**Kick-off: electric ram for domestic swing gates**

Our installers want a 24 V linear actuator that opens and shuts one leaf of a house gate. It will sell with our existing bracket kit and control box. Plan for 20,000 a year, at a factory cost of no more than 80 dollars.

**It must fit**
- Brackets: 8 mm level plates, rounded to a 15 mm radius about upright 10 mm pins that pull out by hand. The pins stand 720 mm apart with the leaf open and 1,120 mm with it shut, each within 5 mm.
- Control box: it reverses the polarity, limits the current to a value we choose, and shorts the motor when an end-of-travel circuit opens. Its five-core cable is 12 mm thick and comes up from below.

**It must do**
- Push and pull 2,000 N for short spells, as in wind. Normal running takes about 400 N.
- Cover the full travel in 20 s or less at normal load, four open-and-shut cycles an hour.
- Hold the leaf against 2,000 N with the power off.
- Let the fitter set the shut position over at least 50 mm without opening the casing.
- Let the owner free the leaf in a power cut without undoing a screw, even if the leaf is leaning on the ram.

**Limits**
- No more than 130 mm wide and 200 mm tall at its largest, so that it clears the post and the leaf.
- Under 6 kg, since one fitter holds it while putting the pins in.
- Outdoors all year, -15 to +50 °C, IP44.

We are gate-drive makers with our own moulding and metal shops. Our thread rolling takes small screws only; larger threads have to be cut. Assembly is by hand at benches.

# The design

**What the gate asks for**

The brackets fix the stroke: 1,120 - 720 = 400 mm. In 20 s that is at least 20 mm/s, and I aim for 25. The leaf can be blocked at any point, so I set the structure's load at 2,200 N, a tenth above the 2,000 N the drive must give. The control box's current limit has to keep the ram below that.

**Holding without a brake**

A screw and nut suit a long, slow push. A Tr16 screw with two starts and 8 mm lead wastes less than a single start. At a friction of 0.15 its efficiency is about 52%, against 36% for a 4 mm lead. But its lead angle is 10.3° and its friction angle about 8.8°, so it runs back under load. Something behind it must hold.

A planetary motor in line with the screw would be slimmer, but it doesn't hold, so it would need a brake. It also points the motor's rear shaft at the post bracket, where the owner can't get a key on it. A worm gear can hold, and turns the motor out of the way. One start on 25 teeth gives 25:1, and a 4,700 rpm motor gives 4,700 / 25 x 8 / 60 = 25 mm/s. With module 1.5 on a 22 mm pitch diameter the lead angle is 3.9°, which holds above a friction of 0.064. Two starts would need about 0.13, more than the 0.1 I expect in grease.

At 2,200 N the screw takes 2,200 x 0.007 x tan 19.14° = 5.34 N m. That is 284 N at the wheel's 37.6 mm pitch diameter, and 284 x 0.011 x tan 10° = 0.55 N m at the motor. I buy a 90 W motor that gives 0.75 N m for short spells.

**Where the motor stands**

Laid across the ram, motor and worm case would measure about 153 mm, over the 130 mm limit. So the motor stands up. Its axis passes 29.8 mm beside the screw's. Bolt upright, the 63 mm motor would reach 61 mm from the centre line, and a symmetrical housing would use up the limit. I lean it 14.4° towards the middle. The housing is then 115 mm wide, and the motor's rear end comes under the middle of the hood.

That end has a 4 mm hexagon socket under a snap-in insert. The owner frees the leaf by pulling the front bracket pin. If the leaf presses on its stop, a few turns of a key relieve that pin first, at 0.32 mm of rod a turn; a leaf leaning in the wind follows the rod. A clutch with a key lock would be quicker, but it adds a mechanism to every ram, and I left it out for cost.

**Gear case and thrust path**

The worm is case-hardened 16MnCr5 with polished flanks. It runs in its own 6903 bearing and a sintered bush, and the motor's flatted shaft slides in it, so the motor carries no thrust. The wheel is an acetal rim moulded on a steel hub and then hobbed. It costs less than a bronze rim and gives a little under the worm. One tooth at 2,200 N sees about 284 / (14 x 1.5 x 0.34) = 40 MPa. Acetal yields at about 65 MPa when cool but far lower hot, so the current limit matters, and the teeth must be checked against its hot fatigue strength and widened if they fall short.

Two 7202 B bearings hold the hub, one for each direction. They sit in a carrier and cover of die-cast A380, lined up by a 45 mm register with 0.01 mm of play. Four spigots on the carrier pass through the 4 mm housing wall, and a 2 mm steel plate is screwed against their ends. The screws therefore clamp metal on metal, and creep in the plastic can't slacken them.

The lead screw plugs into the hub on a flat and is drawn home by an M5 screw from behind. Pushing, it is a strut 432 mm long with an 11.5 mm core, and buckles at about 8,800 N. A Tr12 with an 8.5 mm core would buckle at 2,600 N, too near the load. We can't roll this thread, so it is cut from 303 stainless behind a travelling steady.

**A housing in plastic**

A cast housing would be stronger, but heavier and in need of paint. I mould housing and hood in PA6-GF30. Each rear lug is about 4 mm thick at the pin, so the pin presses with 2,200 / (10 x 8.2) = 27 MPa. The hard part is leading the force from the lugs round an open box. Webs 47 mm high cross three corners and pass it from the end walls to the side walls; the well for the M20 cable gland braces the fourth. I estimate about 60 MPa at the lugs' roots, near the limit for damp nylon, so this needs a pull test.

**One extrusion for tube, track and switches**

The nut must not turn, and the shut switch has to slide. A plain round tube would need a key rail and a switch rail fixed to it. At 20,000 a year I can have my own die: 66 x 46 mm in 6063, with a 39 mm bore, a track in the keel for the nut guide's lug, and a channel above for the switches. It is sawn to 465.5 mm, drilled, slotted underneath for two drains and anodised.

The bronze nut carries a 28 x 2.5 mm stainless rod, screwed on and pinned. The rod's thinnest section, at its rear mouth, sees about 21 MPa. A turned stainless fork closes the front end. An acetal bush with 0.3 mm of play guides the rod at the tube's mouth, and the nut guide is its second bearing.

A cam on the nut guide opens one normally closed switch at each end. The switches only signal; the hard stops lie 4 mm behind them, though at the shut end this grows to as much as 64 mm when the switch is set back. The open switch is fixed. The shut switch sits in a slider that an M4 adjuster draws along 60 mm, turned by a key through the front cap.

**Putting it together**

The gear case is built and run on the bench, then lowered into the housing and clamped through its front wall. Screw, nut, rod and guide go in as one unit, and the end screw is tightened with a long driver between the lugs. The tube, with slider, adjuster and bush already in it, slides over the rod into its socket. Wiper, cap and fork follow, then gland, terminal board, hood and insert.

**Check against the brief**

- Pin distances: met, 720 and 1,120 mm where the switches trip. Braking should add about 1 mm of the 5 mm allowed.
- Brackets and cable: met. The holes are 10.2 mm for 10 mm pins. The slots are 11 mm at the fork and at least 10.4 mm at the lugs for 8 mm plates, and the gland clamps 7 to 13 mm, so it takes the 12 mm cable.
- 2,000 N: the drive needs 0.50 of the motor's 0.75 N m. Strength is to be tested, by pulling the first housings to at least 2,500 N hot, the warm force estimated below.
- Travel time: met, 16 s of the 20 s at rated speed; 400 N takes 0.10 N m, within the rated 0.18. At 2,000 N the motor is well past its 90 W rating and will slow.
- Four cycles an hour: 128 s of running; motor heat to be tested.
- Holding with power off: to be tested. With very slippery grease the worm needs help from the friction of the motor's brushes and bearings. If it creeps, the motor needs a brake.
- Setting the shut position: met, 60 mm where 50 is asked, though the full range takes 86 turns.
- Freeing the leaf: open. No screw is undone, but driving a leaning leaf to its stop can take 400 / 0.32 = 1,250 turns. A release that works under load, such as the clutch, must be added.
- Size: met, 115 mm wide and 175 mm tall, within 130 and 200 mm.
- Mass: met, at an estimated 4.8 kg, under the 6 kg.
- IP44: a 1 mm wire stays out, but splashing is open. Round 3 mm drains would admit the wire, so the six drains underneath are slots 0.8 mm wide: two sawn across the tube's keel, and four moulded in the housing's floor, which draft widens to 0.8 + 2 x 3.4 x tan 0.6° = 0.87 mm. Such fine openings can hold water back, so the splash test must also show that the ram still drains. The cap has no gasket on the tube, so the switches are sealed types. Splashing is to be tested.
- Temperature: to be tested, above all the rod's fit in its bush.
- Cost: not costed; every piece and the bench time must be priced against the 80 dollars. The moulded wheel rim and the single extrusion serve it, but the release still to be added will cost more.

Two more weak spots remain. At full stroke the rod's two bearings span only 59 mm, so a side force at the fork comes back about eightfold at the nut guide. The leaf's bracket carries the rod's end, but the side force from weight and play must be worked out, and tube and bush lengthened forward if it is too much, since the nut guide stops just behind the bush. And the motor's full torque would overload the wheel's teeth and the housing, so the current limit, about 13 A by estimate, has to be set by measured force. A fifth less friction in screw and worm makes the same current push about a quarter harder (tan 19.1° x tan 10° against tan 17.4° x tan 8.8°), so a setting that gives 2,000 N at -15 °C could give about 2,500 N at +50 °C, past the structure's 2,200 N. Housing and wheel must be strengthened for the warm force, which tests at both temperatures must measure.

design.py (build123d, millimetres) builds the pieces and their assembly, and ends with product, the parts list, where each made piece names the folder of its shop programs. Its other words: bodies: what moves as one, the first standing still; joins: how the copies of a body hold; joints: a tree, each at 0 in the pose drawn; holds_by: the pair that keeps a setting, or hand, or load; flexible: thin and springy; stops: copies that meet at the end of a range; couples: gears, screws, belts and cables; followers: pushed along until they touch; cables: drawn only; order: each copy with the way it comes from, and how far; show: about six seconds of the product at work; stands: false if it is held, hung or bolted down; mounted: what a wall, door or bench holds; carries: the load of its use; yearly: how many are made in a year; spec: the ratings, loads, sizes and flows of such a product; lead: screwed in along its way. Part 1 of 2:

FILE: design.py
"""24 V ram for one leaf of a swing gate: motor, worm gear, trapezoidal screw and push rod."""
from functools import cache
from math import acos, asin, atan2, cos, degrees, hypot, pi, radians, sin, tan

from build123d import *


# The ram lies along x, with the rear pivot at x = 0
PIN_TO_PIN, STROKE, AXIS = 720, 400, 36
PIVOT_D = 10.2  # takes the 10 mm pins of the gate brackets
THRUST = 2200
OVERRUN = 4  # from each limit switch to the hard stop behind it; the braked motor needs about 1
DRAFT = tan(radians(0.6))

# Housing and hood: square in plan, with bowed sides
HOUSE_X, HALF, BOTTOM_HALF, BOW, CORNER = 107.5, 57.5, 55.5, 3, 8
SEAM, BOTTOM_R = 83, 7.5
WALL, RIM_WALL = 3.4, 4.5
LIP_INSET, LIP_H, SEAL_INSET, SEAL_H, SEAM_GAP = 3.2, 4.5, 0.1, 2, 1.3  # closed-cell foam, squeezed 35%
HOOD_Z = SEAM + SEAM_GAP
HOOD_WALL, CROWN_WALL = 2.7, 3.2
HOOD_ROWS = [(0, HALF, HALF), (30, 55.5, 56), (60, 51.5, 53), (92, 45, 48.5)]  # height, half length, half width
CROWN, CROWN_R = 90, 220
STRIP_W, STRIP_H, STRIP_PROUD = 22, 42, 2.2
FOOT_X, FOOT_D, FOOT_H = 64.5, 12, 3.5
INSERT_L, INSERT_W, INSERT_SEAT = 32, 20, CROWN - 1.6
HATCH_L, HATCH_W, HATCH_R = 24, 15, 3  # under the insert, for a hexagon key in the motor's shaft
LUG_R, LUG_GAP, LUG_T, LUG_ROOT_X, LUG_ROOT_Y = 15, 11, 4.5, 56, 44
LUG_BOTTOM = AXIS - LUG_GAP / 2 - LUG_T
GUSSET_Y, RIB_Z = 20, 7
LUG_BLEND = 6  # where the lugs' flanks meet the rear wall
WEB_T, WEB_H, WEB_BLEND, WEB_CORNERS = 2.8, 50, 0.6, [(1, 1), (1, -1), (-1, -1)]  # the gland's well braces the fourth corner
PAD_X, FLOOR_X, MOUTH_X, SOCKET_R, SOCKET_WALL, SOCKET_BLEND = 159.5, 163.5, 207, 27.3, 4.2, 1.2
CROSS_X, CROSS_Z, CROSS_L = 191, 24.5, 13
SEAT_W, SEAT_GAP, SOCKET_RIB, CRUSH = 0.8, 38, 2, 0.04  # the tube stands on two ledges, and parallel ribs grip it
WIRE_Z, WIRE_SLOT, DRAIN_AT, CORNER_DRAIN = 34, (7, 3.4), (138, 26), 43
DRAIN_L, DRAIN_W = 5, 0.8  # slots, too narrow for a 1 mm wire
GLAND_AT, GLAND_D, GLAND_L = (72, 35.5), 20, 7  # M20 x 1.5 gland, nut downward
WELL_D, WELL_H, WELL_SKIRT = 31, 25.5, 47  # the gland's well, open below and to the far side
PLUG_D, PLUG_WALL, PLUG_X = 9, 3.9, 55  # way in for the end screw and its driver, between the lugs

# Outer tube: half of its outline, as (across, up) from the axis
TOP, CREASE, SHOULDER, WAIST, BILGE, THROAT, KEEL = (8.5, 40), (14, 20), (22, 10), (23, -1), (20, -14.5), (6.5, -21.5), (6, -26)
TUBE_BORE, TRACK_W, TRACK_BOTTOM, WINDOW_W = 39, 7.2, -23.8, 7.4
CHANNEL_FLOOR, CHANNEL_W, LEDGE, ROOF, TUBE_WALL = 21.5, 11, 26, 38, 2.1
PORTS, PORT_D = [(-8.5, 23.5), (8.5, 23.5)], 2.3
GASKET_T, GASKET_SQUEEZE, GASKET_HOLE = 3, 1, 38.4  # closed-cell foam
TUBE_X, CAP_X = FLOOR_X + GASKET_T - GASKET_SQUEEZE, 631
TUBE_L = CAP_X - TUBE_X
FLANK = degrees(atan2(CREASE[0] - TOP[0], TOP[1] - CREASE[1]))
CAP_H, WIPER_H = 7, 8
CAP_ROOM, BUSH_L, BUSH_FLANGE, BUSH_PLAY = 4.6, 32, 2, 0.3  # a tight tube and frost take up most of this play
TONGUE_W, TONGUE_H, TONGUE_L, TONGUE_Z = 6.8, 5.3, 11, -21.1
KEEL_SCREW, KEEL_HOLE, KEEL_SINK = -6, 3.2, 5.6  # countersunk M3
TUBE_DRAINS = [55, TUBE_L - 25]

# Push rod and fork
ROD_D, ROD_END = 28, 695
ROD_WALL, ROD_SEAT, ROD_BORED = 2.5, 23.5, 38
ROD_THREAD, ROD_PITCH, ROD_THREAD_L, ROD_MOUTH_D, ROD_MOUTH_L = 25, 1.5, 35, 25.2, 11
LOCK_PIN, LOCK_AT, LOCK_R = (4, 8), 5.5, 10.4  # two pins through guide and rod into the nut
FORK_L, SLOT_W, SLOT_ROOT = 37, 11, 5
FORK_SPIGOT, RING_AT, RING_W, RING_ROOT = 23, -19, 2.7, 20.2  # groove for an O-ring 20 x 2
PIN_D, PIN_BACK, PIN_ANGLE, PIN_SINK = 8, 9, 30, 9.2

# Worm gear, 25 : 1, with a lead angle under 4 degrees so that it locks
MODULE, TEETH, WORM_D, PRESSURE, BACKLASH = 1.5, 25, 22, 20, 0.25
HELIX = degrees(asin(MODULE / WORM_D))
WHEEL_D, WORM_LEAD = MODULE * TEETH / cos(radians(HELIX)), pi * MODULE / cos(radians(HELIX))
CENTRES = (WHEEL_D + WORM_D) / 2
WHEEL_X, WHEEL_W = 114, 14
HUB_D, HUB, HUB_END, KNURL_D, KNURL_W, HUB_MOUTH_D, HUB_MOUTH_L = 20, 12, 23.3, 30, 11, 10.5, 6
TILT = 360 / TEETH  # the motor leans to the middle of the hood
WORM_HALF, WORM_ROOT, WORM_NECK, WORM_HUB, WORM_TOP, WORM_TIP = 13, 1, 18, 20, 39.3, -26.5
WORM_BEARING, WORM_SEAT, CLIP = (17, 30, 7), 30, (16.2, 20.8, 1)  # 6903 and its circlip: bore, outside, width
SHAFT_D, SHAFT_FLAT, SHAFT_END, SHAFT_PLAY = 8, 3.5, 29, 0.1
TIP_BUSH_D, TIP_BUSH_L, TIP_BUSH_AT = 12, 9, -26
MOTOR_D, MOTOR_L, MOTOR_AT, MOTOR_EARS, MOTOR_PLATE, MOTOR_KEY = 63, 78, 40, 36, 3, 4
MOTOR_WASHER = (4.4, 7.6, 1.8)  # wedge-locking pair for M4: bore, outside, height

# Gear case, about the wheel's middle
BEARING, END_FLOAT = (15, 35, 11), 0.1  # two 7202 B, face to face: bore, outside, width
SEAT_FLOOR, SEAT_PLAY = HUB + BEARING[2], 0.01  # seats H7, journals k5
CASE_R, JOINT, REGISTER_D, COVER_T, EAR_D = 25.5, -17.5, 45, 5, 9
REGISTER_L, REGISTER_PLAY, REGISTER_LEAD = 2.5, 0.01, 0.3  # it sets the cover's bearing in line with the carrier's
SPIGOT_END = JOINT + REGISTER_L - 0.5
EARS = [(8, 28), (-29, 0), (8, -28)]
NOSE, NOSE_END, NOSE_BORE, NOSE_R, SPIGOT_D = PAD_X - WHEEL_X, FLOOR_X - WHEEL_X, 17.6, 14.5, 6.6
NOSE_TAPPED, STOCK = 12, 0.5
PLATE_D, PLATE_T, PLATE_NECK, FLAG_Z, FLAG_L = 37.6, 2, -3.5, (22.5, 31), 24.5

# Lead screw Tr16 x 8 (P4) and its nut
SCREW_D, SCREW_ROOT, RELIEF_D, PITCH, LEAD, ROOT_W, THREAD_ANGLE = 16, 11.5, 11.2, 4, 8, 1.4, 30
TAIL_SHORT = 9.5  # the tail ends inside the hub, so the end screw stretches over more than two diameters
SCREW_X, SCREW_TAIL, SCREW_PLAIN, SCREW_RELIEF = WHEEL_X + HUB_END, TAIL_SHORT - 2 * HUB_END, 15, 23
TAIL_D, FLAT, END_SCREW, END_TAPPED, END_WASHER = 10, 4.1, (5, 25), 15.5, (5.3, 15, 2)
NUT_X, NUT_NOSE, NUT_FLANGE, NUT_L = FLOOR_X + PLATE_T + OVERRUN, 4.5, 7.5, 40
NUT_PHASE = (SCREW_X + PITCH / 2 - NUT_X) % PITCH
GUIDE_X, GUIDE_L, GUIDE_D, GUIDE_RIB, GUIDE_PLAY = NUT_X + NUT_NOSE, 20, 33, 4, 0.12
CAM_TOP, CAM_RISE, CAM_RAMP = 19.5, 2.4, 6
ROD_X = NUT_X + NUT_FLANGE
ROD_L = ROD_END - ROD_X
TIP_X, TIP_L, STUB_D, STUB_L = NUT_X + NUT_L + STROKE + OVERRUN, 10, 10, 26
TIP_D, GATE_FLAT = ROD_D - 2 * ROD_WALL - 0.4, 0.6
THREAD_END = TIP_X - SCREW_X

# Limit switches: a fixed one for the open gate, and one on an adjuster for the shut gate
ADJUST_Z, ADJUST, ADJUSTER_L, ADJUSTER_PITCH = 33, 60, 120, 0.7
COLLAR_H = 1.4  # leaves 1.2 mm under the cap for an O-ring 5.5 x 1.5
SWITCH, SWITCH_Z, SWITCH_PINS, SWITCH_HOLE = (20, 6.4, 10), 20.5, 9.5, 2.35  # subminiature (V4) microswitch, for M2
PLUNGER_X, PLUNGER_OUT, TRIP = -2.75, 3, 0.95  # it trips halfway up either ramp of the cam
HOME_X = GUIDE_X + CAM_RAMP / 2 - PLUNGER_X
SLIDER_X, SLIDER_L, SLIDER_PIN, CORD_D = HOME_X + STROKE + GUIDE_L - CAM_RAMP, 29, 2, 3
SLIDER_SLOT, ROOF_PLAY = 4.6, 0.1  # the cam lifts the switch against two ledges beside this slot, and the slider against the tube's roof
SLEEVE_L = CAP_X - SLIDER_X - SLIDER_L / 2

# Terminal board
BOARD_L, BOARD_W, BOARD_T, BOARD_Y, BOARD_Z, POSTS = 78, 24, 1.6, -37, 58, 68
TERMINAL_ROW, TERMINAL_PITCH = 6.5, 5.08
TERMINALS = {"J1": (-6.5, 5), "J2": (5, 2), "J3": (26.5, 4)}  # supply, motor, switches: first pole, poles

UP = (Align.CENTER, Align.CENTER, Align.MIN)
DOWN = (Align.CENTER, Align.CENTER, Align.MAX)


# ---------------------------------------------------------------- places

def on_axis(x, up=0):
    """A piece's z runs along the ram and its y points up."""
    return Pos(x, 0, AXIS + up) * Plane.YZ.location


def in_case(x=0, y=0, z=0):
    return on_axis(WHEEL_X) * Rot(0, 0, TILT) * Pos(x, y, z)


def worm_axis(y=0):
    return Pos(CENTRES, y, 0) * Rot(-90, 0, 0)


def on_worm(y=0):
    return in_case() * worm_axis(y)


def cross_screw(side):
    """Seat of a socket screw, square to the tube's flank."""
    across = CREASE[0] - (CROSS_Z - CREASE[1]) * tan(radians(FLANK)) + SOCKET_WALL / cos(radians(FLANK))
    return Pos(CROSS_X, side * across, AXIS + CROSS_Z) * Rot(side * (FLANK - 90), 0, 0)


def cross_pin(z):
    return Pos(0, 0, z) * Rot(0, 0, -PIN_ANGLE) * Rot(0, -90, 0)


def nose_holes(turn=0):
    return [(NOSE_R * cos(radians(a - turn)), NOSE_R * sin(radians(a - turn))) for a in (45, 135, 225, 315)]


def lock_pins(z):
    """The inner ends of the two pins that lock guide, rod and nut together."""
    return [Pos(0, 0, z) * Rot(0, side * 90, 0) * Pos(0, 0, LOCK_R) for side in (1, -1)]


def under_keel(z):
    return Pos(0, KEEL[1], z) * Rot(90, 0, 0)


PAD = on_axis(PAD_X) * Rot(degrees(DRAFT), 0, 0)  # the gear case's seat leans with the mould's draft
FEET = [(HOUSE_X + side * FOOT_X, 0) for side in (1, -1)]
POST_PLACES = [(HOUSE_X + side * POSTS / 2, BOARD_Y) for side in (1, -1)]
WEB_PLACES = [Pos(HOUSE_X + x * POSTS / 2, -y * BOARD_Y) * Rot(0, 0, 45 * x * y) for x, y in WEB_CORNERS]
DRAINS = [DRAIN_AT, *[(HOUSE_X + x * CORNER_DRAIN, y * CORNER_DRAIN) for x, y in WEB_CORNERS]]


# ---------------------------------------------------------------- shapes that several pieces use

def turned(*profile, r=0):
    """A round body from its (diameter, z) corners; r rounds those that lie between its ends."""
    with BuildPart() as body:
        with BuildSketch(Plane.XZ) as half:
            Polygon(*[(d / 2, z) for d, z in profile], align=None)
            if r:
                fillet([v for row in half.vertices().group_by(Axis.Y)[1:-1] for v in row if v.X > 0.01], r)
        revolve()
    return body.part


def cone(d0, z0, d1, z1):
    return turned((0, z0), (d0, z0), (d1, z1), (0, z1))


def between(*sections):
    """A loft through (plane, sketch) pairs."""
    with BuildPart() as body:
        loft([plane * sketch.face() for plane, sketch in sections])
    return body.part


def oblong(w, h, u=0, v=0, r=0):
    with BuildSketch() as outline:
        with Locations((u, v)):
            RectangleRounded(w, h, r) if r else Rectangle(w, h)
    return outline.sketch


def level(z):
    return Plane.XY.offset(z)


def station(x):
    return Plane(on_axis(x))


def plan(half_x, half_y, inset=0):
    x, y = half_x - inset, half_y - inset
    corners = [(x - BOW, BOW - y), (x - BOW, y - BOW), (BOW - x, y - BOW), (BOW - x, BOW - y)]
    with BuildSketch() as outline:
        with BuildLine():
            for k, middle in enumerate([(x, 0), (0, y), (-x, 0), (0, -y)]):
                ThreePointArc(corners[k], middle, corners[(k + 1) % 4])
        make_face()
        fillet(outline.vertices(), CORNER - inset)
    return outline.sketch


def tube_outline(grow=0):
    with BuildSketch() as outline:
        with BuildLine():
            Polyline((0, TOP[1]), TOP, CREASE, SHOULDER)
            ThreePointArc(SHOULDER, WAIST, BILGE)
            Polyline(BILGE, THROAT, KEEL, (0, KEEL[1]))
            mirror(about=Plane.YZ)
        make_face()
        if grow:
            offset(amount=grow, kind=Kind.INTERSECTION)
        fillet([v for v in outline.vertices() if abs(v.X) > 1], max(1.5 + grow, 0.5))
    return outline.sketch


def with_flat(d, flat):
    with BuildSketch() as outline:
        Circle(d / 2)
        split(bisect_by=Plane.XZ.offset(-flat), keep=Keep.TOP)
    return outline.sketch


def blind_hole(d, depth, point=118):
    """Drilled from z = 0 downward."""
    return turned((0, 0), (d, 0), (d, -depth), (0, -depth - d / 2 / tan(radians(point / 2))))


def thread_groove(root_d, open_d, root_w, angle, lead):
    """One turn of a right-hand groove that starts on +x."""
    half = root_w / 2 + abs(open_d - root_d) / 2 * tan(radians(angle / 2))
    with BuildPart() as groove:
        with BuildSketch(Plane.XZ):
            Polygon((root_d / 2, -root_w / 2), (open_d / 2, -half), (open_d / 2, half), (root_d / 2, root_w / 2), align=None)
        sweep(path=Edge.make_helix(lead, lead, root_d / 2), is_frenet=True)
    return groove.part


# ---------------------------------------------------------------- housing

def socket_outline(grow):
    wall = SOCKET_WALL + grow
    flank = lambda z: CREASE[0] - (z - CREASE[1]) * tan(radians(FLANK)) + wall / cos(radians(FLANK))
    top, bottom, keel = TOP[1] + wall, KEEL[1] - wall, KEEL[0] + wall
    with BuildSketch() as outline:
        Circle(SOCKET_R + grow)
        Polygon((flank(0), 0), (flank(top), top), (-flank(top), top), (-flank(0), 0), align=None)
        Polygon((keel, bottom), (keel, 0), (-keel, 0), (-keel, bottom), align=None)
        fillet([v for v in outline.vertices() if not bottom + 1 < v.Y < top - 1], 1.5)
    return outline.sketch


def lug_plan():
    aim = atan2(LUG_ROOT_Y, LUG_ROOT_X) + acos(LUG_R / hypot(LUG_ROOT_X, LUG_ROOT_Y))
    x, y = LUG_R * cos(aim), LUG_R * sin(aim)
    with BuildSketch() as outline:
        with BuildLine():
            ThreePointArc((x, y), (-LUG_R, 0), (x, -y))
            Polyline((x, -y), (LUG_ROOT_X, -LUG_ROOT_Y), (LUG_ROOT_X, LUG_ROOT_Y), (x, y))
        make_face()
    return outline.sketch, degrees(aim) - 90


def gland_well(wall=0):
    """The well, or with a wall the hump that it makes inside the housing."""
    def outline(grow):
        with BuildSketch() as plan_view:
            with Locations(GLAND_AT):
                Circle(WELL_D / 2 + grow)
                Rectangle(WELL_D + 2 * grow, HALF / 2, align=(Align.CENTER, Align.MIN))
                Rectangle(WELL_D / 2 + grow, WELL_D + 2 * grow, align=(Align.MAX, Align.CENTER))
        return plan_view.sketch
    return between((level(-1), outline(wall + 2 * WELL_H * DRAFT)), (level(WELL_H + wall), outline(wall)))


def socket_ribs():
    with BuildPart() as ribs:
        with BuildSketch(station(FLOOR_X)):
            with Locations((0, WAIST[1]), (0, PORTS[0][1])):
                Rectangle(2 * SOCKET_R, SOCKET_RIB)
            with Locations((-17, 0), (-3, 0), (3, 0), (17, 0)):
                Rectangle(SOCKET_RIB, 4 * SOCKET_R)
            add(tube_outline(1), mode=Mode.INTERSECT)
            add(tube_outline(-CRUSH), mode=Mode.SUBTRACT)
        extrude(amount=MOUTH_X - FLOOR_X)
        add(between((station(MOUTH_X - 4), tube_outline(-0.1)), (station(MOUTH_X), tube_outline(0.7))), mode=Mode.SUBTRACT)
    return ribs.part

@cache
def housing_moulding():
    deck = lambda z: Plane((HOUSE_X, 0, z))
    half = lambda z: BOTTOM_HALF + (HALF - BOTTOM_HALF) * z / SEAM
    ring = lambda z, inset=0: (deck(z), plan(half(z), half(z), inset))
    lug, lug_angle = lug_plan()
    root, tip = LUG_ROOT_X * DRAFT, LUG_R * DRAFT
    with BuildPart() as room:
        add(between(ring(WALL, WALL), ring(SEAM + LIP_H + 1, RIM_WALL)))
        fillet(room.edges().group_by(Axis.Z)[0], BOTTOM_R - WALL)
        # Webs across three corners lead the thrust from the end walls into the side walls
        with Locations(WEB_PLACES):
            add(between((level(0), oblong(WEB_T, 2 * HALF)), (level(WEB_H), oblong(WEB_T - 2 * WEB_H * DRAFT, 2 * HALF))), mode=Mode.SUBTRACT)
        fillet(room.edges(Select.NEW), WEB_BLEND)
        add(gland_well(WALL), mode=Mode.SUBTRACT)
    with BuildPart() as lugs:
        add(between((level(LUG_BOTTOM), lug), (level(AXIS + LUG_GAP), lug)))
        with BuildSketch(Plane((0, 0, AXIS), (1, 0, 0), (0, -1, 0))):
            gap, top = LUG_GAP / 2 + 0.3, LUG_GAP / 2 + LUG_T - 0.2
            Polygon((-LUG_R, -gap - tip), (LUG_ROOT_X, root - gap), (LUG_ROOT_X, gap - root), (-LUG_R, gap + tip), align=None)
            Polygon((-LUG_R, top - tip), (LUG_ROOT_X, top + root), (LUG_ROOT_X, 2 * top), (-LUG_R, 2 * top), align=None)
        extrude(amount=HALF, both=True, mode=Mode.SUBTRACT)
    with BuildPart() as housing:
        add(between(ring(0), ring(SEAM)))
        fillet(housing.edges().group_by(Axis.Z)[0], BOTTOM_R)
        add(between((deck(SEAM), plan(HALF, HALF, LIP_INSET)), (deck(SEAM + LIP_H), plan(HALF, HALF, LIP_INSET + 0.25))))
        # Rear clevis, with two gussets above and two below
        add(lugs.part)
        fillet([edge for edge in housing.edges(Select.NEW) if abs(edge.center().Y) > LUG_ROOT_Y - LUG_BLEND], LUG_BLEND)
        for side in (1, -1):
            add(between((station(9), oblong(3, 2, side * GUSSET_Y, 8)), (station(LUG_ROOT_X - 2), oblong(4, 34, side * GUSSET_Y, 23.5))))
            along_flank = Rot(0, 0, side * lug_angle) * Pos(0, side * (LUG_R - 2.5))
            add(along_flank * between((level(6), oblong(12, 3.2, 62)), (level(LUG_BOTTOM + 1), oblong(47, 4, 45.5))))
        # Tube socket and its two ribs a side
        add(between((station(PAD_X), socket_outline((CROSS_X - PAD_X) * DRAFT)), (station(MOUTH_X), socket_outline((CROSS_X - MOUTH_X) * DRAFT))))
        fillet(housing.edges(Select.NEW), SOCKET_BLEND)
        for z in (RIB_Z, -RIB_Z):
            add(between((station(PAD_X - 1), oblong(102, 4.2, 0, z)), (station(MOUTH_X - 1), oblong(52, 3.2, 0, z))))
        # Bosses for the hood's screws
        for (x, y), side in zip(FEET, (1, -1)):
            with BuildSketch(level(SEAM)):
                with Locations((x, y)):
                    Circle(FOOT_D / 2)
                    Trapezoid(FOOT_D + 0.6, 9, 88, align=(Align.CENTER, Align.MAX), rotation=-90 * side)
            extrude(amount=-9)
            with Locations((x, y, SEAM)):
                Cylinder(FOOT_D / 2, SEAM_GAP, align=UP)
        with Locations(Pos(FEET[1][0], 0, SEAM - 8.9) * Rot(0, 1, 0)):
            Box(FOOT_D + 2, FOOT_D + 1, 1, align=DOWN, mode=Mode.SUBTRACT)
        add(room.part, mode=Mode.SUBTRACT)
        # Pad for the gear case, posts for the board, well and boss for the gland
        with BuildSketch(Plane(PAD)):
            Polygon((19.5, WALL - AXIS - 1), (18.5, 16), (8.5, 22), (8, 38), (-8, 38), (-8.5, 22), (-18.5, 16), (-19.5, WALL - AXIS - 1), align=None)
        extrude(amount=1.2)
        with Locations(POST_PLACES):
            add(cone(13, 1, 9, BOARD_Z))
            add(cone(7.5, 0, 4.5, BOARD_Z - 13), mode=Mode.SUBTRACT)
            add(cone(2.2, BOARD_Z - 10, 2.4, BOARD_Z), mode=Mode.SUBTRACT)
        add(gland_well(), mode=Mode.SUBTRACT)
        add(between((level(-1), oblong(WELL_D, 20, LUG_ROOT_X, WELL_SKIRT + 9.5)), (level(WELL_H), oblong(WELL_D, 20, LUG_ROOT_X, WELL_SKIRT + 10))), mode=Mode.SUBTRACT)
        with Locations((*GLAND_AT, WELL_H)):
            add(cone(GLAND_D + 6.2, 1, GLAND_D + 6, GLAND_L))
            add(cone(GLAND_D - 2.3, 0, GLAND_D - 2, GLAND_L), mode=Mode.SUBTRACT)
        drain = lambda z: (level(z), oblong(DRAIN_L + 2 * z * DRAFT, DRAIN_W + 2 * z * DRAFT))
        with Locations(DRAINS):
            add(between(drain(0), drain(WALL + 1)), mode=Mode.SUBTRACT)
        # The socket's room with its ribs and the gasket's recess, and the holes in its floor
        add(between((station(TUBE_X), tube_outline(0.1)), (station(MOUTH_X), tube_outline(0.1 + (MOUTH_X - TUBE_X) * DRAFT))), mode=Mode.SUBTRACT)
        add(between((station(FLOOR_X), tube_outline(-SEAT_W)), (station(TUBE_X), tube_outline(0.05 - SEAT_W))), mode=Mode.SUBTRACT)
        extrude(station(FLOOR_X) * (tube_outline(0.1) & oblong(2 * SOCKET_R, SEAT_GAP, 0, KEEL[1] + 2 + SEAT_GAP / 2)), amount=TUBE_X - FLOOR_X, dir=(1, 0, 0), mode=Mode.SUBTRACT)
        add(socket_ribs())
        with Locations(on_axis(FLOOR_X)):
            for d, places in ((NOSE_BORE, [(0, 0)]), (SPIGOT_D + 0.1, nose_holes())):
                with Locations(places):
                    add(cone(d, PAD_X - FLOOR_X - 0.5, d + 0.12, 0), mode=Mode.SUBTRACT)
        add(between(*[(station(x), oblong(*[v + grow for v in WIRE_SLOT], 0, WIRE_Z, r=1.5)) for x, grow in ((PAD_X - 0.5, 0), (FLOOR_X, 0.12))]), mode=Mode.SUBTRACT)
        # Holes for M5 heat-set inserts, and a slot that cores each boss out
        with Locations(FEET):
            add(cone(6, HOOD_Z - 7, 6, HOOD_Z), mode=Mode.SUBTRACT)
        with Locations((HOUSE_X, 0)), GridLocations(2 * HALF + 2, 0, 2, 1):
            add(between((level(SEAM - 6), oblong(1.8, 6, r=0.6)), (level(HOOD_Z), oblong(2, 6.2, r=0.7))), mode=Mode.SUBTRACT)
    return housing.part


def make_lower_housing():
    with BuildPart() as housing:
        add(housing_moulding())
        Cylinder(PIVOT_D / 2, SEAM, align=UP, mode=Mode.SUBTRACT)
        with Locations((*GLAND_AT, WELL_H)):
            Cylinder(GLAND_D / 2, GLAND_L, align=UP, mode=Mode.SUBTRACT)
        with Locations(on_axis(PLUG_X - PLUG_WALL / 2)):
            Cylinder(PLUG_D / 2, PLUG_WALL + 2, mode=Mode.SUBTRACT)
        with Locations(cross_screw(1), cross_screw(-1)):
            Cylinder(1.9, 2 * SOCKET_WALL + 1, mode=Mode.SUBTRACT)
    return housing.part


def crown(top, radius):
    return Rot(90, 0, 0) * Pos(0, top - radius, 0) * Solid.make_sphere(radius)


def hood_form(inset, top, radius, edge):
    with BuildPart() as form:
        add(between(*[(level(z), plan(x, y, inset)) for z, x, y in HOOD_ROWS]))
        add(crown(top, radius), mode=Mode.INTERSECT)
        fillet(form.faces().sort_by(Axis.Z)[-1].edges(), edge)
    return form.part


def make_hood():
    with BuildPart() as hood:
        add(hood_form(0, CROWN, CROWN_R, 4))
        for turn in (0, 180):
            with Locations(Rot(0, 0, turn)):
                add(between((level(0), oblong(8, STRIP_W, HALF + STRIP_PROUD - 4, r=1)), (level(STRIP_H), oblong(6, STRIP_W - 2, 50.9, r=1))))
                with Locations((FOOT_X - 3, 0)):
                    add(between((level(0), oblong(FOOT_D + 7, FOOT_D + 2, r=6.9)), (level(FOOT_H), oblong(FOOT_D + 6.5, FOOT_D + 1.5, r=6.65))))
                with Locations((FOOT_X, 0)):
                    add(cone(5.5, 0, 5.6, FOOT_H), mode=Mode.SUBTRACT)
        add(hood_form(HOOD_WALL, CROWN - CROWN_WALL, CROWN_R + 20, 2), mode=Mode.SUBTRACT)
        with BuildSketch(level(INSERT_SEAT)):
            RectangleRounded(INSERT_L + 0.4, INSERT_W + 0.4, 2.2)
        extrude(amount=2, mode=Mode.SUBTRACT)
        extrude(level(INSERT_SEAT) * oblong(HATCH_L, HATCH_W, r=HATCH_R), amount=-CROWN_WALL, mode=Mode.SUBTRACT)
    return hood.part


def make_hood_insert():
    skirt = lambda z, grow: (level(z), oblong(HATCH_L + 2 * grow, HATCH_W + 2 * grow, r=HATCH_R + grow))
    with BuildPart() as insert:
        with BuildSketch():
            RectangleRounded(INSERT_L, INSERT_W, 2)
        extrude(amount=3, taper=2)
        add(crown(CROWN + 0.3 - INSERT_SEAT, CROWN_R), mode=Mode.INTERSECT)
        # A soft skirt seals the hatch, and its bead snaps under the hood's wall
        add(between(skirt(0, 0.2), skirt(-2.1, 0.2)))
        add(between(skirt(-2.1, 0.6), skirt(-4.5, -0.4)))
        add(between(skirt(0, -1.6), skirt(-4.5, -1.5)), mode=Mode.SUBTRACT)
    return insert.part


def make_hood_seal():
    with BuildPart() as seal:
        with BuildSketch():
            add(plan(HALF, HALF, SEAL_INSET))
            add(plan(HALF, HALF, LIP_INSET), mode=Mode.SUBTRACT)
        extrude(amount=SEAL_H)
    return seal.part


# ---------------------------------------------------------------- gear case

def tunnel_core():
    with BuildPart() as core:
        add(turned((0, -28.5), (11, -28.5), (11.5, -17), (26, -16.5), (27.7, WORM_SEAT + STOCK), (0, WORM_SEAT + STOCK), r=0.8))
        add(cone(WORM_BEARING[1] - 1.2, WORM_SEAT + STOCK, WORM_BEARING[1] - 0.6, MOTOR_AT + STOCK))
    return worm_axis() * core.part


@cache
def carrier_casting():
    top = MOTOR_AT + STOCK
    with BuildPart() as flange:
        with BuildSketch(Plane.XZ.offset(-top)):
            with Locations((CENTRES, 0)):
                Circle(19)
                with GridLocations(0, 2 * MOTOR_EARS, 1, 2):
                    Circle(6)
            make_hull()
        extrude(amount=9.5)
        with BuildSketch(Plane.YZ):
            Polygon((top - 8.3, 0), (top - 7.3, 45), (top, 45), (top, -45), (top - 7.3, -45), align=None)
        extrude(amount=2 * CENTRES, mode=Mode.INTERSECT)
    with BuildPart() as carrier:
        add(turned((0, JOINT - STOCK), (2 * CASE_R - 0.7, JOINT - STOCK), (2 * CASE_R, 0), (2 * CASE_R - 0.6, 13), (2 * CASE_R - 3.5, 14.5), (44.5, 14.5), (42.5, 15.5), (41.9, SEAT_FLOOR + 3),
                   (39.9, SEAT_FLOOR + 4), (26.6, SEAT_FLOOR + 4), (24.6, SEAT_FLOOR + 5), (23.8, NOSE + 1), (0, NOSE + 1), r=0.8))
        with Locations(nose_holes(TILT)):
            add(cone(9.6, SEAT_FLOOR + 2, 8.8, NOSE + 1))
        with Locations(in_case().inverse() * PAD):
            Cylinder(CASE_R, 2, align=UP, mode=Mode.SUBTRACT)
        # Four spigots pass through the housing's wall, so that the nose screws clamp metal on metal
        with Locations(nose_holes(TILT)):
            add(cone(SPIGOT_D, NOSE - 0.5, SPIGOT_D - 0.25, NOSE_END + STOCK))
        for x, y in EARS:
            ear = lambda d: oblong(d + 6, d, hypot(x, y) - 3, r=d / 2 - 0.01)
            add(between((level(JOINT - STOCK), ear(EAR_D - 0.6)), (level(0), ear(EAR_D + 0.2))), rotation=(0, 0, degrees(atan2(y, x))))
        with Locations(worm_axis()):
            add(turned((0, -32), (17, -31.5), (18.5, -21), (29, -20), (32, -18), (33.6, 24), (36.6, 27), (36.6, top - 5), (0, top - 5), r=0.8))
        add(flange.part)
        add(turned((0, JOINT - STOCK), (REGISTER_D - 0.6, JOINT - STOCK), (43, 9.5), (41, 11), (36, 11), (34.6, 12), (34, SEAT_FLOOR - STOCK), (29.6, SEAT_FLOOR - STOCK),
                   (29.4, SEAT_FLOOR + 1), (NOSE_BORE + 1.2, SEAT_FLOOR + 1), (NOSE_BORE, NOSE + 1), (0, NOSE + 1), r=0.6), mode=Mode.SUBTRACT)
        add(tunnel_core(), mode=Mode.SUBTRACT)
    return carrier.part


def make_gear_carrier():
    with BuildPart() as carrier:
        add(carrier_casting())
        # From the rear: joint face, register, bearing seat, threads for the cover
        with Locations((0, 0, JOINT)):
            Cylinder(CASE_R + 8, 1, align=DOWN, mode=Mode.SUBTRACT)
            Cylinder(REGISTER_D / 2, REGISTER_L, align=UP, mode=Mode.SUBTRACT)
            add(cone(REGISTER_D + 2 * REGISTER_LEAD, 0, REGISTER_D, REGISTER_LEAD), mode=Mode.SUBTRACT)
            Cylinder((BEARING[1] + SEAT_PLAY) / 2, SEAT_FLOOR - JOINT, align=UP, mode=Mode.SUBTRACT)
            with Locations(EARS):
                Cylinder(2, -JOINT, align=UP, mode=Mode.SUBTRACT)
        # From the front: the spigots' ends and four M4 threads
        with Locations((0, 0, NOSE_END)):
            Cylinder(CASE_R, 1, align=UP, mode=Mode.SUBTRACT)
            with Locations(nose_holes(TILT)):
                Cylinder(2, NOSE_TAPPED, align=DOWN, mode=Mode.SUBTRACT)
                add(blind_hole(3.3, NOSE_TAPPED + 2, 140), mode=Mode.SUBTRACT)
        # From above: motor face and its threads, one bore for the motor's spigot and the worm's bearing, and the seat of the tip bush
        with Locations(worm_axis(MOTOR_AT)):
            Box(42, 90, 1, align=UP, mode=Mode.SUBTRACT)
            Cylinder((WORM_BEARING[1] + SEAT_PLAY) / 2, MOTOR_AT - WORM_SEAT, align=DOWN, mode=Mode.SUBTRACT)
            Cylinder(TIP_BUSH_D / 2, MOTOR_AT - TIP_BUSH_AT, align=DOWN, mode=Mode.SUBTRACT)
            Cylinder(TIP_BUSH_D / 2 - 0.15, MOTOR_AT - TIP_BUSH_AT + 1, align=DOWN, mode=Mode.SUBTRACT)
            with GridLocations(0, 2 * MOTOR_EARS, 1, 2):
                Cylinder(2, 9, align=DOWN, mode=Mode.SUBTRACT)
    return carrier.part


@cache
def cover_casting():
    back, floor = JOINT - COVER_T, -SEAT_FLOOR
    with BuildPart() as cover:
        with BuildSketch(level(JOINT + STOCK)):
            Circle(CASE_R)
            with Locations(EARS):
                Circle(EAR_D / 2 + 0.1)
            fillet(cover.vertices().filter_by(lambda v: abs(hypot(v.X, v.Y) - CASE_R) < 0.01), 2)
        extrude(amount=-COVER_T - STOCK, taper=3)
        add(turned((0, -HUB), (41, -HUB), (41.4, SPIGOT_END), (REGISTER_D + 0.7, SPIGOT_END), (REGISTER_D + 0.9, JOINT + STOCK), (43.5, back), (41.6, back - 1), (41.2, floor - 2.5),
                   (39, floor - 3.5), (25, floor - 3.5), (22, floor - 5.7), (0, floor - 5.7)))
        # Behind the bearing, a pocket keeps the end screw's washer in place
        add(turned((0, -HUB), (34.6, -HUB), (34, floor + STOCK), (29.6, floor + STOCK), (29.4, floor - 1), (17, floor - 1), (16.6, floor - 3.2), (10.3, floor - 3.2),
                   (10, floor - 5.7), (0, floor - 5.7), r=0.6), mode=Mode.SUBTRACT)
        with Locations(EARS):
            add(cone(4.4, back, 4.8, JOINT + STOCK), mode=Mode.SUBTRACT)
    return cover.part


def make_gear_cover():
    spigot = REGISTER_D - REGISTER_PLAY
    with BuildPart() as cover:
        add(cover_casting())
        add(turned((spigot, JOINT), (80, JOINT), (80, SPIGOT_END), (spigot - 2 * REGISTER_LEAD, SPIGOT_END), (spigot, SPIGOT_END - REGISTER_LEAD)), mode=Mode.SUBTRACT)
        Cylinder((BEARING[1] + SEAT_PLAY) / 2, SEAT_FLOOR + END_FLOAT, align=DOWN, mode=Mode.SUBTRACT)
    return cover.part


FLAG_ROOT, PLATE_BORE = SWITCH[1] / 2 - PLATE_T, SCREW_D + 1
FLAG_HOLES = [Pos(SWITCH[1] / 2, SWITCH_Z + SWITCH[2] - 2.9, HOME_X - FLOOR_X + side * SWITCH_PINS / 2) * Rot(0, -90, 0) for side in (1, -1)]


def plate_outline(reach=0):
    """Disc and neck; in the flat, the flag reaches out sideways."""
    with BuildSketch() as outline:
        Circle(PLATE_D / 2)
        Polygon((PLATE_NECK, 0), (FLAG_ROOT, 0), (FLAG_ROOT, FLAG_Z[1]), (PLATE_NECK, FLAG_Z[1]), align=None)
        fillet([v for v in outline.vertices() if v.Y > 1 and (v.X < 0 or v.Y < FLAG_Z[0])], 1)
        if reach:
            with Locations((FLAG_ROOT, FLAG_Z[0])):
                Rectangle(reach, FLAG_Z[1] - FLAG_Z[0], align=(Align.MIN, Align.MIN))
    return outline.sketch


def make_clamp_plate():
    # It spreads the thrust over the socket's floor; its flag carries the fixed switch
    with BuildPart() as plate:
        extrude(plate_outline(), amount=PLATE_T)
        Hole(PLATE_BORE / 2)
        with Locations(nose_holes()):
            Hole(2.25)
        with BuildSketch(Plane.XZ.offset(-FLAG_Z[1])):
            with Locations((FLAG_ROOT, 2 * PLATE_T)):
                Circle(2 * PLATE_T)
                Circle(PLATE_T, mode=Mode.SUBTRACT)
                Rectangle(FLAG_L, FLAG_L, align=(Align.MIN, Align.MAX), mode=Mode.INTERSECT)
            with Locations((SWITCH[1] / 2, 2 * PLATE_T)):
                Rectangle(PLATE_T, FLAG_L - 2 * PLATE_T, align=(Align.MIN, Align.MIN))
        extrude(amount=FLAG_Z[1] - FLAG_Z[0])
        with Locations(FLAG_HOLES):
            Cylinder(1, PLATE_T, align=DOWN, mode=Mode.SUBTRACT)
    return plate.part


# ---------------------------------------------------------------- drive

WORM_OUTSIDE, WORM_CORE, JOURNAL, WORM_LAND = WORM_D + 2 * MODULE, WORM_D - 2.5 * MODULE, SHAFT_D - 0.06, WORM_BEARING[0] + SEAT_PLAY
WORM_JOURNAL_END = [(JOURNAL - 1, WORM_TIP), (JOURNAL, WORM_TIP + 0.5), (JOURNAL, -WORM_HALF - 1), (JOURNAL + 2, -WORM_HALF), (WORM_NECK, -WORM_HALF), (WORM_OUTSIDE, 2 - WORM_HALF)]
WORM_HUB_END = [(WORM_LAND - 0.8, WORM_TOP), (WORM_LAND, WORM_TOP - 0.4), (WORM_LAND, WORM_SEAT), (WORM_HUB, WORM_SEAT), (WORM_HUB, WORM_HALF), (WORM_OUTSIDE, WORM_HALF - 2)]
CLIP_AT, WORM_BORED, WORM_PILOT = WORM_SEAT + WORM_BEARING[2], SHAFT_END - 1, 14.5
WORM_GROOVES = [(WORM_NECK, WORM_HALF, WORM_HALF + 5), (CLIP[0], CLIP_AT, CLIP_AT + CLIP[2] + 0.1)]  # thread run-out, circlip


def worm_bore():
    """The motor's shaft slides in it, so it takes no thrust."""
    return with_flat(SHAFT_D + SHAFT_PLAY, SHAFT_FLAT + SHAFT_PLAY / 2)


def make_worm():
    with BuildPart() as worm:
        add(turned((0, WORM_TIP), *WORM_JOURNAL_END, *WORM_HUB_END[::-1], (0, WORM_TOP)))
        for root, start, end in WORM_GROOVES:
            add(Pos(0, 0, start) * make_ring(root, WORM_OUTSIDE, end - start), mode=Mode.SUBTRACT)
        with Locations([(0, 0, (k - 0.5) * WORM_LEAD) for k in range(-3, 4)]):
            add(thread_groove(WORM_CORE, WORM_OUTSIDE + 0.4, WORM_ROOT, 2 * PRESSURE, WORM_LEAD), mode=Mode.SUBTRACT)
        add(Pos(0, 0, WORM_TOP) * blind_hole(2 * SHAFT_FLAT, WORM_PILOT, 140), mode=Mode.SUBTRACT)
        extrude(level(WORM_BORED) * worm_bore(), amount=WORM_TOP - WORM_BORED, dir=(0, 0, 1), mode=Mode.SUBTRACT)
    return worm.part


def make_tip_bush():
    with BuildPart() as bush:
        Cylinder(TIP_BUSH_D / 2 + 0.02, TIP_BUSH_L, align=UP)
        Hole(SHAFT_D / 2)
    return bush.part


HUB_LAND = BEARING[0] + SEAT_PLAY
HUB_HALF = [(HUB_LAND - 0.6, HUB_END), (HUB_LAND, HUB_END - 0.3), (HUB_LAND, HUB), (HUB_D, HUB), (HUB_D, KNURL_W / 2 + 0.5), (HUB_D + 1, KNURL_W / 2), (KNURL_D, KNURL_W / 2)]


def hub_blank():
    return turned((0, -HUB_END), *[(d, -z) for d, z in HUB_HALF], *HUB_HALF[::-1], (0, HUB_END))

def hub_bore():
    """Round, with one flat that drives the screw."""
    return with_flat(TAIL_D, FLAT + 0.03)

def make_wheel_hub():
    # It runs in both bearings, so the gear is whole before the screw is put in; the rim is moulded on its knurl
    with BuildPart() as hub:
        add(hub_blank())
        extrude(hub_bore(), amount=HUB_END, both=True, mode=Mode.SUBTRACT)
        add(Pos(0, 0, HUB_END) * blind_hole(HUB_MOUTH_D, HUB_MOUTH_L), mode=Mode.SUBTRACT)
    return hub.part


def make_worm_wheel():
    # Helical teeth of acetal, which give under the polished worm and so spread its load
    pressure = atan2(tan(radians(PRESSURE)), cos(radians(HELIX)))
    base, root, tip = WHEEL_D / 2 * cos(pressure), WHEEL_D / 2 - 1.25 * MODULE, WHEEL_D / 2 + MODULE
    involute = lambda a: tan(a) - a
    half = lambda r: pi / 2 / TEETH - BACKLASH / WHEEL_D + involute(pressure) - involute(acos(min(base / r, 1)))
    polar = lambda r, a: (r * cos(a), r * sin(a))
    radii = [base + (tip - base) * k / 4 for k in range(5)]
    twist = degrees(2 * WHEEL_W * tan(radians(HELIX)) / WHEEL_D)
    with BuildSketch() as teeth:
        with BuildLine():
            for k in range(TEETH):
                a, b = 2 * pi * k / TEETH, 2 * pi * (k + 1) / TEETH
                Spline([polar(r, a - half(r)) for r in radii])
                ThreePointArc(polar(tip, a - half(tip)), polar(tip, a), polar(tip, a + half(tip)))
                Spline([polar(r, a + half(r)) for r in radii])
                ThreePointArc(polar(base, a + half(base)), polar(root, (a + b) / 2), polar(base, b - half(base)))
        make_face()
    with BuildPart() as wheel:
        add(Solid.extrude_linear_with_rotation(Pos(0, 0, -WHEEL_W / 2) * Rot(0, 0, -twist / 2) * teeth.face(), (0, 0, -WHEEL_W / 2), (0, 0, WHEEL_W), twist))
        add(hub_blank(), mode=Mode.SUBTRACT)
    return wheel.part


CENTRE_D, CENTRE_DEPTH = 2.9, 2.5
END_PILOT, FLAT_END = END_SCREW[0] - 0.8, 1 - HUB_MOUTH_L
SCREW_REAR = [(TAIL_D - 3, SCREW_TAIL), (TAIL_D - 0.03, SCREW_TAIL + 2.5), (TAIL_D - 0.03, 0), (SCREW_D, 0)]
SCREW_FRONT = [(STUB_D - 2, THREAD_END + STUB_L), (STUB_D, THREAD_END + STUB_L - 1), (STUB_D, THREAD_END), (SCREW_D - 2, THREAD_END), (SCREW_D, THREAD_END - 1)]


def make_lead_screw():
    with BuildPart() as screw:
        add(turned((0, SCREW_RELIEF), (SCREW_D, SCREW_RELIEF), *SCREW_FRONT[::-1], (CENTRE_D, THREAD_END + STUB_L), (0, THREAD_END + STUB_L - CENTRE_DEPTH)))
        groove = thread_groove(SCREW_ROOT, SCREW_D + 0.4, ROOT_W, THREAD_ANGLE, LEAD)
        for start in (0, PITCH):
            with Locations([(0, 0, start + LEAD * k) for k in range(1, int(THREAD_END / LEAD) + 1)]):
                add(groove, mode=Mode.SUBTRACT)
        add(turned((0, SCREW_TAIL), *SCREW_REAR, (SCREW_D, SCREW_PLAIN), (RELIEF_D, SCREW_PLAIN), (RELIEF_D, SCREW_RELIEF), (0, SCREW_RELIEF)))
        with Locations((0, FLAT, FLAT_END)):
            Box(SCREW_D, 2, -SCREW_TAIL, align=(Align.CENTER, Align.MIN, Align.MAX), mode=Mode.SUBTRACT)
        with Locations(Pos(0, 0, SCREW_TAIL) * Rot(180, 0, 0)):
            Cylinder(END_SCREW[0] / 2, END_TAPPED, align=DOWN, mode=Mode.SUBTRACT)
            add(blind_hole(END_PILOT, END_TAPPED + 2.5, 140), mode=Mode.SUBTRACT)
    return screw.part


NUT_RELIEF = (ROD_THREAD - 2.2, NUT_FLANGE + ROD_MOUTH_L - 1, NUT_FLANGE + ROD_MOUTH_L + 2)
NUT_ROOT, NUT_NOSE_D, NUT_SEAT_D, NUT_MOUTH_D, NUT_MOUTH_L = SCREW_D + 0.5, 20.5, ROD_MOUTH_D - 0.06, 17, 9


def make_drive_nut():
    relief, start, end = NUT_RELIEF
    with BuildPart() as nut:
        add(turned((SCREW_D - PITCH, NUT_MOUTH_L + 0.9), (NUT_MOUTH_D, NUT_MOUTH_L), (NUT_MOUTH_D, 0), (NUT_NOSE_D, 0), (NUT_NOSE_D, NUT_NOSE), (ROD_D, NUT_NOSE), (ROD_D, NUT_FLANGE),
                   (NUT_SEAT_D, NUT_FLANGE), (NUT_SEAT_D, start), (relief, start), (relief, end), (ROD_THREAD, end), (ROD_THREAD, NUT_L - 1), (ROD_THREAD - 2, NUT_L), (SCREW_D - PITCH, NUT_L)))
        groove = thread_groove(NUT_ROOT, SCREW_D - PITCH - 0.4, ROOT_W, THREAD_ANGLE, LEAD)
        for start in (NUT_PHASE, NUT_PHASE - PITCH):
            with Locations([(0, 0, start + LEAD * k) for k in range(0, NUT_L // LEAD + 2)]):
                add(groove, mode=Mode.SUBTRACT)
        # These two holes are drilled through the rod's, once the rod is tight on the flange
        with Locations(lock_pins(NUT_FLANGE + LOCK_AT)):
            add(Pos(0, 0, LOCK_PIN[1]) * blind_hole(*LOCK_PIN), mode=Mode.SUBTRACT)
    return nut.part


def rib(inner, outer, z0, z1, width=GUIDE_RIB):
    """A radial rib along +x, with draft from z0 to z1."""
    lean = abs(z1 - z0) * DRAFT
    return between((level(z0), oblong(outer - inner, width, (inner + outer) / 2, r=1)), (level(z1), oblong(outer - inner - 2 * lean, width - 2 * lean, (inner + outer) / 2, r=1)))


GUIDE_PINS = lock_pins(ROD_X - GUIDE_X + LOCK_AT)


def guide_moulding():
    cam = lambda z, top: (level(z), oblong(GUIDE_RIB - 2 * abs(z - CAM_RAMP) * DRAFT, top - 15, 0, (top + 15) / 2, r=0.8))
    cam_rows = [cam(0, CAM_TOP - CAM_RISE), cam(CAM_RAMP, CAM_TOP), cam(GUIDE_L - CAM_RAMP, CAM_TOP - 0.1), cam(GUIDE_L, CAM_TOP - CAM_RISE)]
    with BuildPart() as guide:
        for end in (0, GUIDE_L):
            lean = 2 * abs(end - CAM_RAMP) * DRAFT
            add(cone(GUIDE_D, CAM_RAMP, GUIDE_D - lean, end))
            with PolarLocations(0, 4, 45):
                add(rib(15, TUBE_BORE / 2 - GUIDE_PLAY, CAM_RAMP, end))
            # The cored lug takes the screw's torque in the tube's track
            add(rib(15, -TRACK_BOTTOM - 0.6, CAM_RAMP, end, TRACK_W - 0.5), rotation=(0, 0, -90))
            add(rib(16.6, -TRACK_BOTTOM - 2.8, end, CAM_RAMP, 2.5), rotation=(0, 0, -90), mode=Mode.SUBTRACT)
            add(cone(ROD_D + 0.25, CAM_RAMP, ROD_D + 0.25 + lean, end), mode=Mode.SUBTRACT)
        # The cam presses either switch by 2 mm, and holds it for 14 mm
        for rows in zip(cam_rows, cam_rows[1:]):
            add(between(*rows))
    return guide.part


def make_nut_guide():
    with BuildPart() as guide:
        add(guide_moulding())
        with Locations(GUIDE_PINS):
            Cylinder(LOCK_PIN[0] / 2, LOCK_PIN[1], align=UP, mode=Mode.SUBTRACT)
    return guide.part


def make_tip_guide():
    with BuildPart() as guide:
        add(turned((STUB_D + 0.35, 0), (14, 0), (14.3, TIP_L - 3), (18.3, TIP_L - 3), (18.6, 0), (TIP_D - 0.25, 0), (TIP_D, TIP_L), (STUB_D + 0.1, TIP_L), r=0.7))
        # A flat on the rim keeps the gate's scar clear of the rod's bore
        split(bisect_by=Plane((TIP_D / 2 - GATE_FLAT, 0, TIP_L), z_dir=(-1, 0, DRAFT)))
    return guide.part


# ---------------------------------------------------------------- tube, cap, rod and fork

def tube_section():
    # Bore, track in the keel, switch channel with its window, and two screw ports
    inside = lambda z: CREASE[0] - (z - CREASE[1]) * tan(radians(FLANK)) - TUBE_WALL / cos(radians(FLANK))
    half = [(CHANNEL_W / 2, CHANNEL_FLOOR), (CHANNEL_W / 2, LEDGE), (inside(LEDGE), LEDGE), (inside(ROOF), ROOF)]
    with BuildSketch() as void:
        Circle(TUBE_BORE / 2)
        Polygon(*half, *[(-y, z) for y, z in half[::-1]], align=None)
        Rectangle(WINDOW_W, LEDGE, align=(Align.CENTER, Align.MIN))
        Rectangle(TRACK_W, -TRACK_BOTTOM, align=(Align.CENTER, Align.MAX))
        fillet(void.vertices(), 0.4)
        with Locations(PORTS):
            Circle(PORT_D / 2)
            Polygon((0, 0), (1.4, 2.8), (-1.4, 2.8), align=None)
    with BuildSketch() as section:
        add(tube_outline())
        add(void.sketch, mode=Mode.SUBTRACT)
    return section.sketch


def tube_pilots():
    return [on_axis(TUBE_X).inverse() * cross_screw(side) for side in (1, -1)]


def make_outer_tube():
    with BuildPart() as tube:
        extrude(tube_section(), amount=TUBE_L)
        with Locations(tube_pilots()):
            add(turned((0, 0), (2.8, 0), (2.8, -CROSS_L), (0, -CROSS_L - 0.8)), mode=Mode.SUBTRACT)
        # Two drains, sawn across the keel into the track, and the hole for the cap's third screw
        with Locations([under_keel(z) for z in TUBE_DRAINS]):
            Box(2 * KEEL[0] + 2, DRAIN_W, TRACK_BOTTOM - KEEL[1] + 0.6, align=DOWN, mode=Mode.SUBTRACT)
        with Locations(under_keel(TUBE_L + KEEL_SCREW)):
            CounterSinkHole(KEEL_HOLE / 2, KEEL_SINK / 2, 4, 90)
    return tube.part


def gasket_outline():
    with BuildSketch() as outline:
        add(tube_outline(-SEAT_W))
        Circle(GASKET_HOLE / 2, mode=Mode.SUBTRACT)
        add(oblong(CHANNEL_W + 0.5, WIRE_Z + 2, 0, WIRE_Z / 2 + 1, r=1.5), mode=Mode.SUBTRACT)
    return outline.sketch


def make_tube_gasket():
    with BuildPart() as gasket:
        extrude(gasket_outline(), amount=GASKET_T, dir=(0, 0, 1))
    return gasket.part


def bush_moulding():
    def crush_rib(z, crest):
        with BuildSketch() as section:
            Polygon((15, -1.5 - crest / 2), (TUBE_BORE / 2 + CRUSH / 2, -crest / 2), (TUBE_BORE / 2 + CRUSH / 2, crest / 2), (15, 1.5 + crest / 2), align=None)
        return level(z), section.sketch
    with BuildPart() as bush:
        with BuildSketch():
            Circle(TUBE_BORE / 2 + 0.8)
            with Locations((0, ADJUST_Z)):
                Circle(4.5)
                Rectangle(6.8, 15, align=(Align.CENTER, Align.MAX))
            add(oblong(TONGUE_W + 0.6, TONGUE_H + 0.6, 0, TONGUE_Z), mode=Mode.SUBTRACT)
        extrude(amount=BUSH_FLANGE, taper=-2)
        add(cone(32.6, -BUSH_L, 33.3, 0))
        # Six parallel ribs sit tight in the tube
        with PolarLocations(0, 6):
            add(between(crush_rib(0, 0.7), crush_rib(-BUSH_L, 0.1)))
        # A sleeve on a web carries the adjuster, and is the slider's front stop
        add(rib(15, ADJUST_Z - 2.6, 0, 1 - SLEEVE_L, 3), rotation=(0, 0, 90))
        with Locations((0, ADJUST_Z)):
            add(cone(8.2, -SLEEVE_L, 8.9, 0))
            add(cone(4.85, -SLEEVE_L, 4.3, BUSH_FLANGE), mode=Mode.SUBTRACT)
        add(cone(ROD_D + BUSH_PLAY - 0.2, -BUSH_L, ROD_D + BUSH_PLAY - 0.9, BUSH_FLANGE), mode=Mode.SUBTRACT)
    return bush.part


def make_rod_bush():
    with BuildPart() as bush:
        add(bush_moulding())
        Hole((ROD_D + BUSH_PLAY) / 2)
    return bush.part


def make_wiper():
    with BuildPart() as wiper:
        add(turned((31, 0), (36, 0), (36, 3.3), (33, 3.3), (33, 6.5), (30, WIPER_H), (ROD_D - 0.8, WIPER_H), (ROD_D - 0.8, WIPER_H - 0.8), (30, 5)))
    return wiper.part


def cap_moulding():
    with BuildPart() as cap:
        add(between((level(0), tube_outline(0.4)), (level(CAP_H), tube_outline(0.2))))
        fillet(cap.edges().group_by(Axis.Z)[-1], 0.8)
        add(between((level(0), tube_outline(-1.6)), (level(CAP_ROOM), tube_outline(-1.7))), mode=Mode.SUBTRACT)
        fillet(cap.faces().filter_by(Plane.XY).sort_by(Axis.Z)[1].edges(), 0.4)
        with Locations(PORTS):
            add(cone(8.4, 0, 8.6, CAP_ROOM))
            add(turned((0, 0), (3.3, 0), (3.2, CAP_ROOM), (6, CAP_ROOM), (6.1, CAP_H), (0, CAP_H)), mode=Mode.SUBTRACT)
        add(cone(33.2, 0, 33.4, CAP_H), mode=Mode.SUBTRACT)
        with Locations((0, ADJUST_Z)):
            add(cone(5.8, 0, 6, CAP_H), mode=Mode.SUBTRACT)
        # A tongue, screwed to the keel, holds the lower end against the wiper's squeeze
        add(between((level(CAP_ROOM), oblong(TONGUE_W, TONGUE_H, 0, TONGUE_Z, r=0.8)), (level(-TONGUE_L), oblong(TONGUE_W - 0.35, TONGUE_H - 0.35, 0, TONGUE_Z, r=0.8))))
    return cap.part


def make_front_cap():
    with BuildPart() as cap:
        add(cap_moulding())
        with Locations(under_keel(KEEL_SCREW)):
            Cylinder(1.5, 10, align=DOWN, mode=Mode.SUBTRACT)
    return cap.part


def make_push_rod():
    bore, front = ROD_D - 2 * ROD_WALL, ROD_L - ROD_BORED
    with BuildPart() as rod:
        add(turned((ROD_MOUTH_D, ROD_MOUTH_L), (ROD_MOUTH_D, 0), (ROD_D, 0), (ROD_D, ROD_L - 0.5), (ROD_D - 1, ROD_L), (ROD_SEAT + 1, ROD_L), (ROD_SEAT, ROD_L - 1.5), (ROD_SEAT, front), (bore, front),
                   (bore, ROD_BORED), (ROD_SEAT, ROD_BORED), (ROD_SEAT, ROD_THREAD_L), (ROD_THREAD, ROD_THREAD_L), (ROD_THREAD, ROD_MOUTH_L)))
        with Locations(lock_pins(LOCK_AT)):
            Cylinder(LOCK_PIN[0] / 2, LOCK_PIN[1], align=UP, mode=Mode.SUBTRACT)
        with Locations(cross_pin(ROD_L - PIN_BACK)):
            Cylinder(PIN_D / 2, ROD_D, mode=Mode.SUBTRACT)
            with Locations(Rot(0, 0, 0), Rot(180, 0, 0)):
                add(cone(PIN_SINK - 4, ROD_D / 2 - 2, PIN_SINK, ROD_D / 2), mode=Mode.SUBTRACT)
    return rod.part


FORK_TAIL = [(ROD_SEAT - 2, -FORK_SPIGOT), (ROD_SEAT - 0.06, 1 - FORK_SPIGOT), (ROD_SEAT - 0.06, 0), (ROD_D - 1, 0), (ROD_D, 0.5)]
FORK_HEAD = [(ROD_D - 3, FORK_L), (ROD_D, FORK_L - 2.5)]
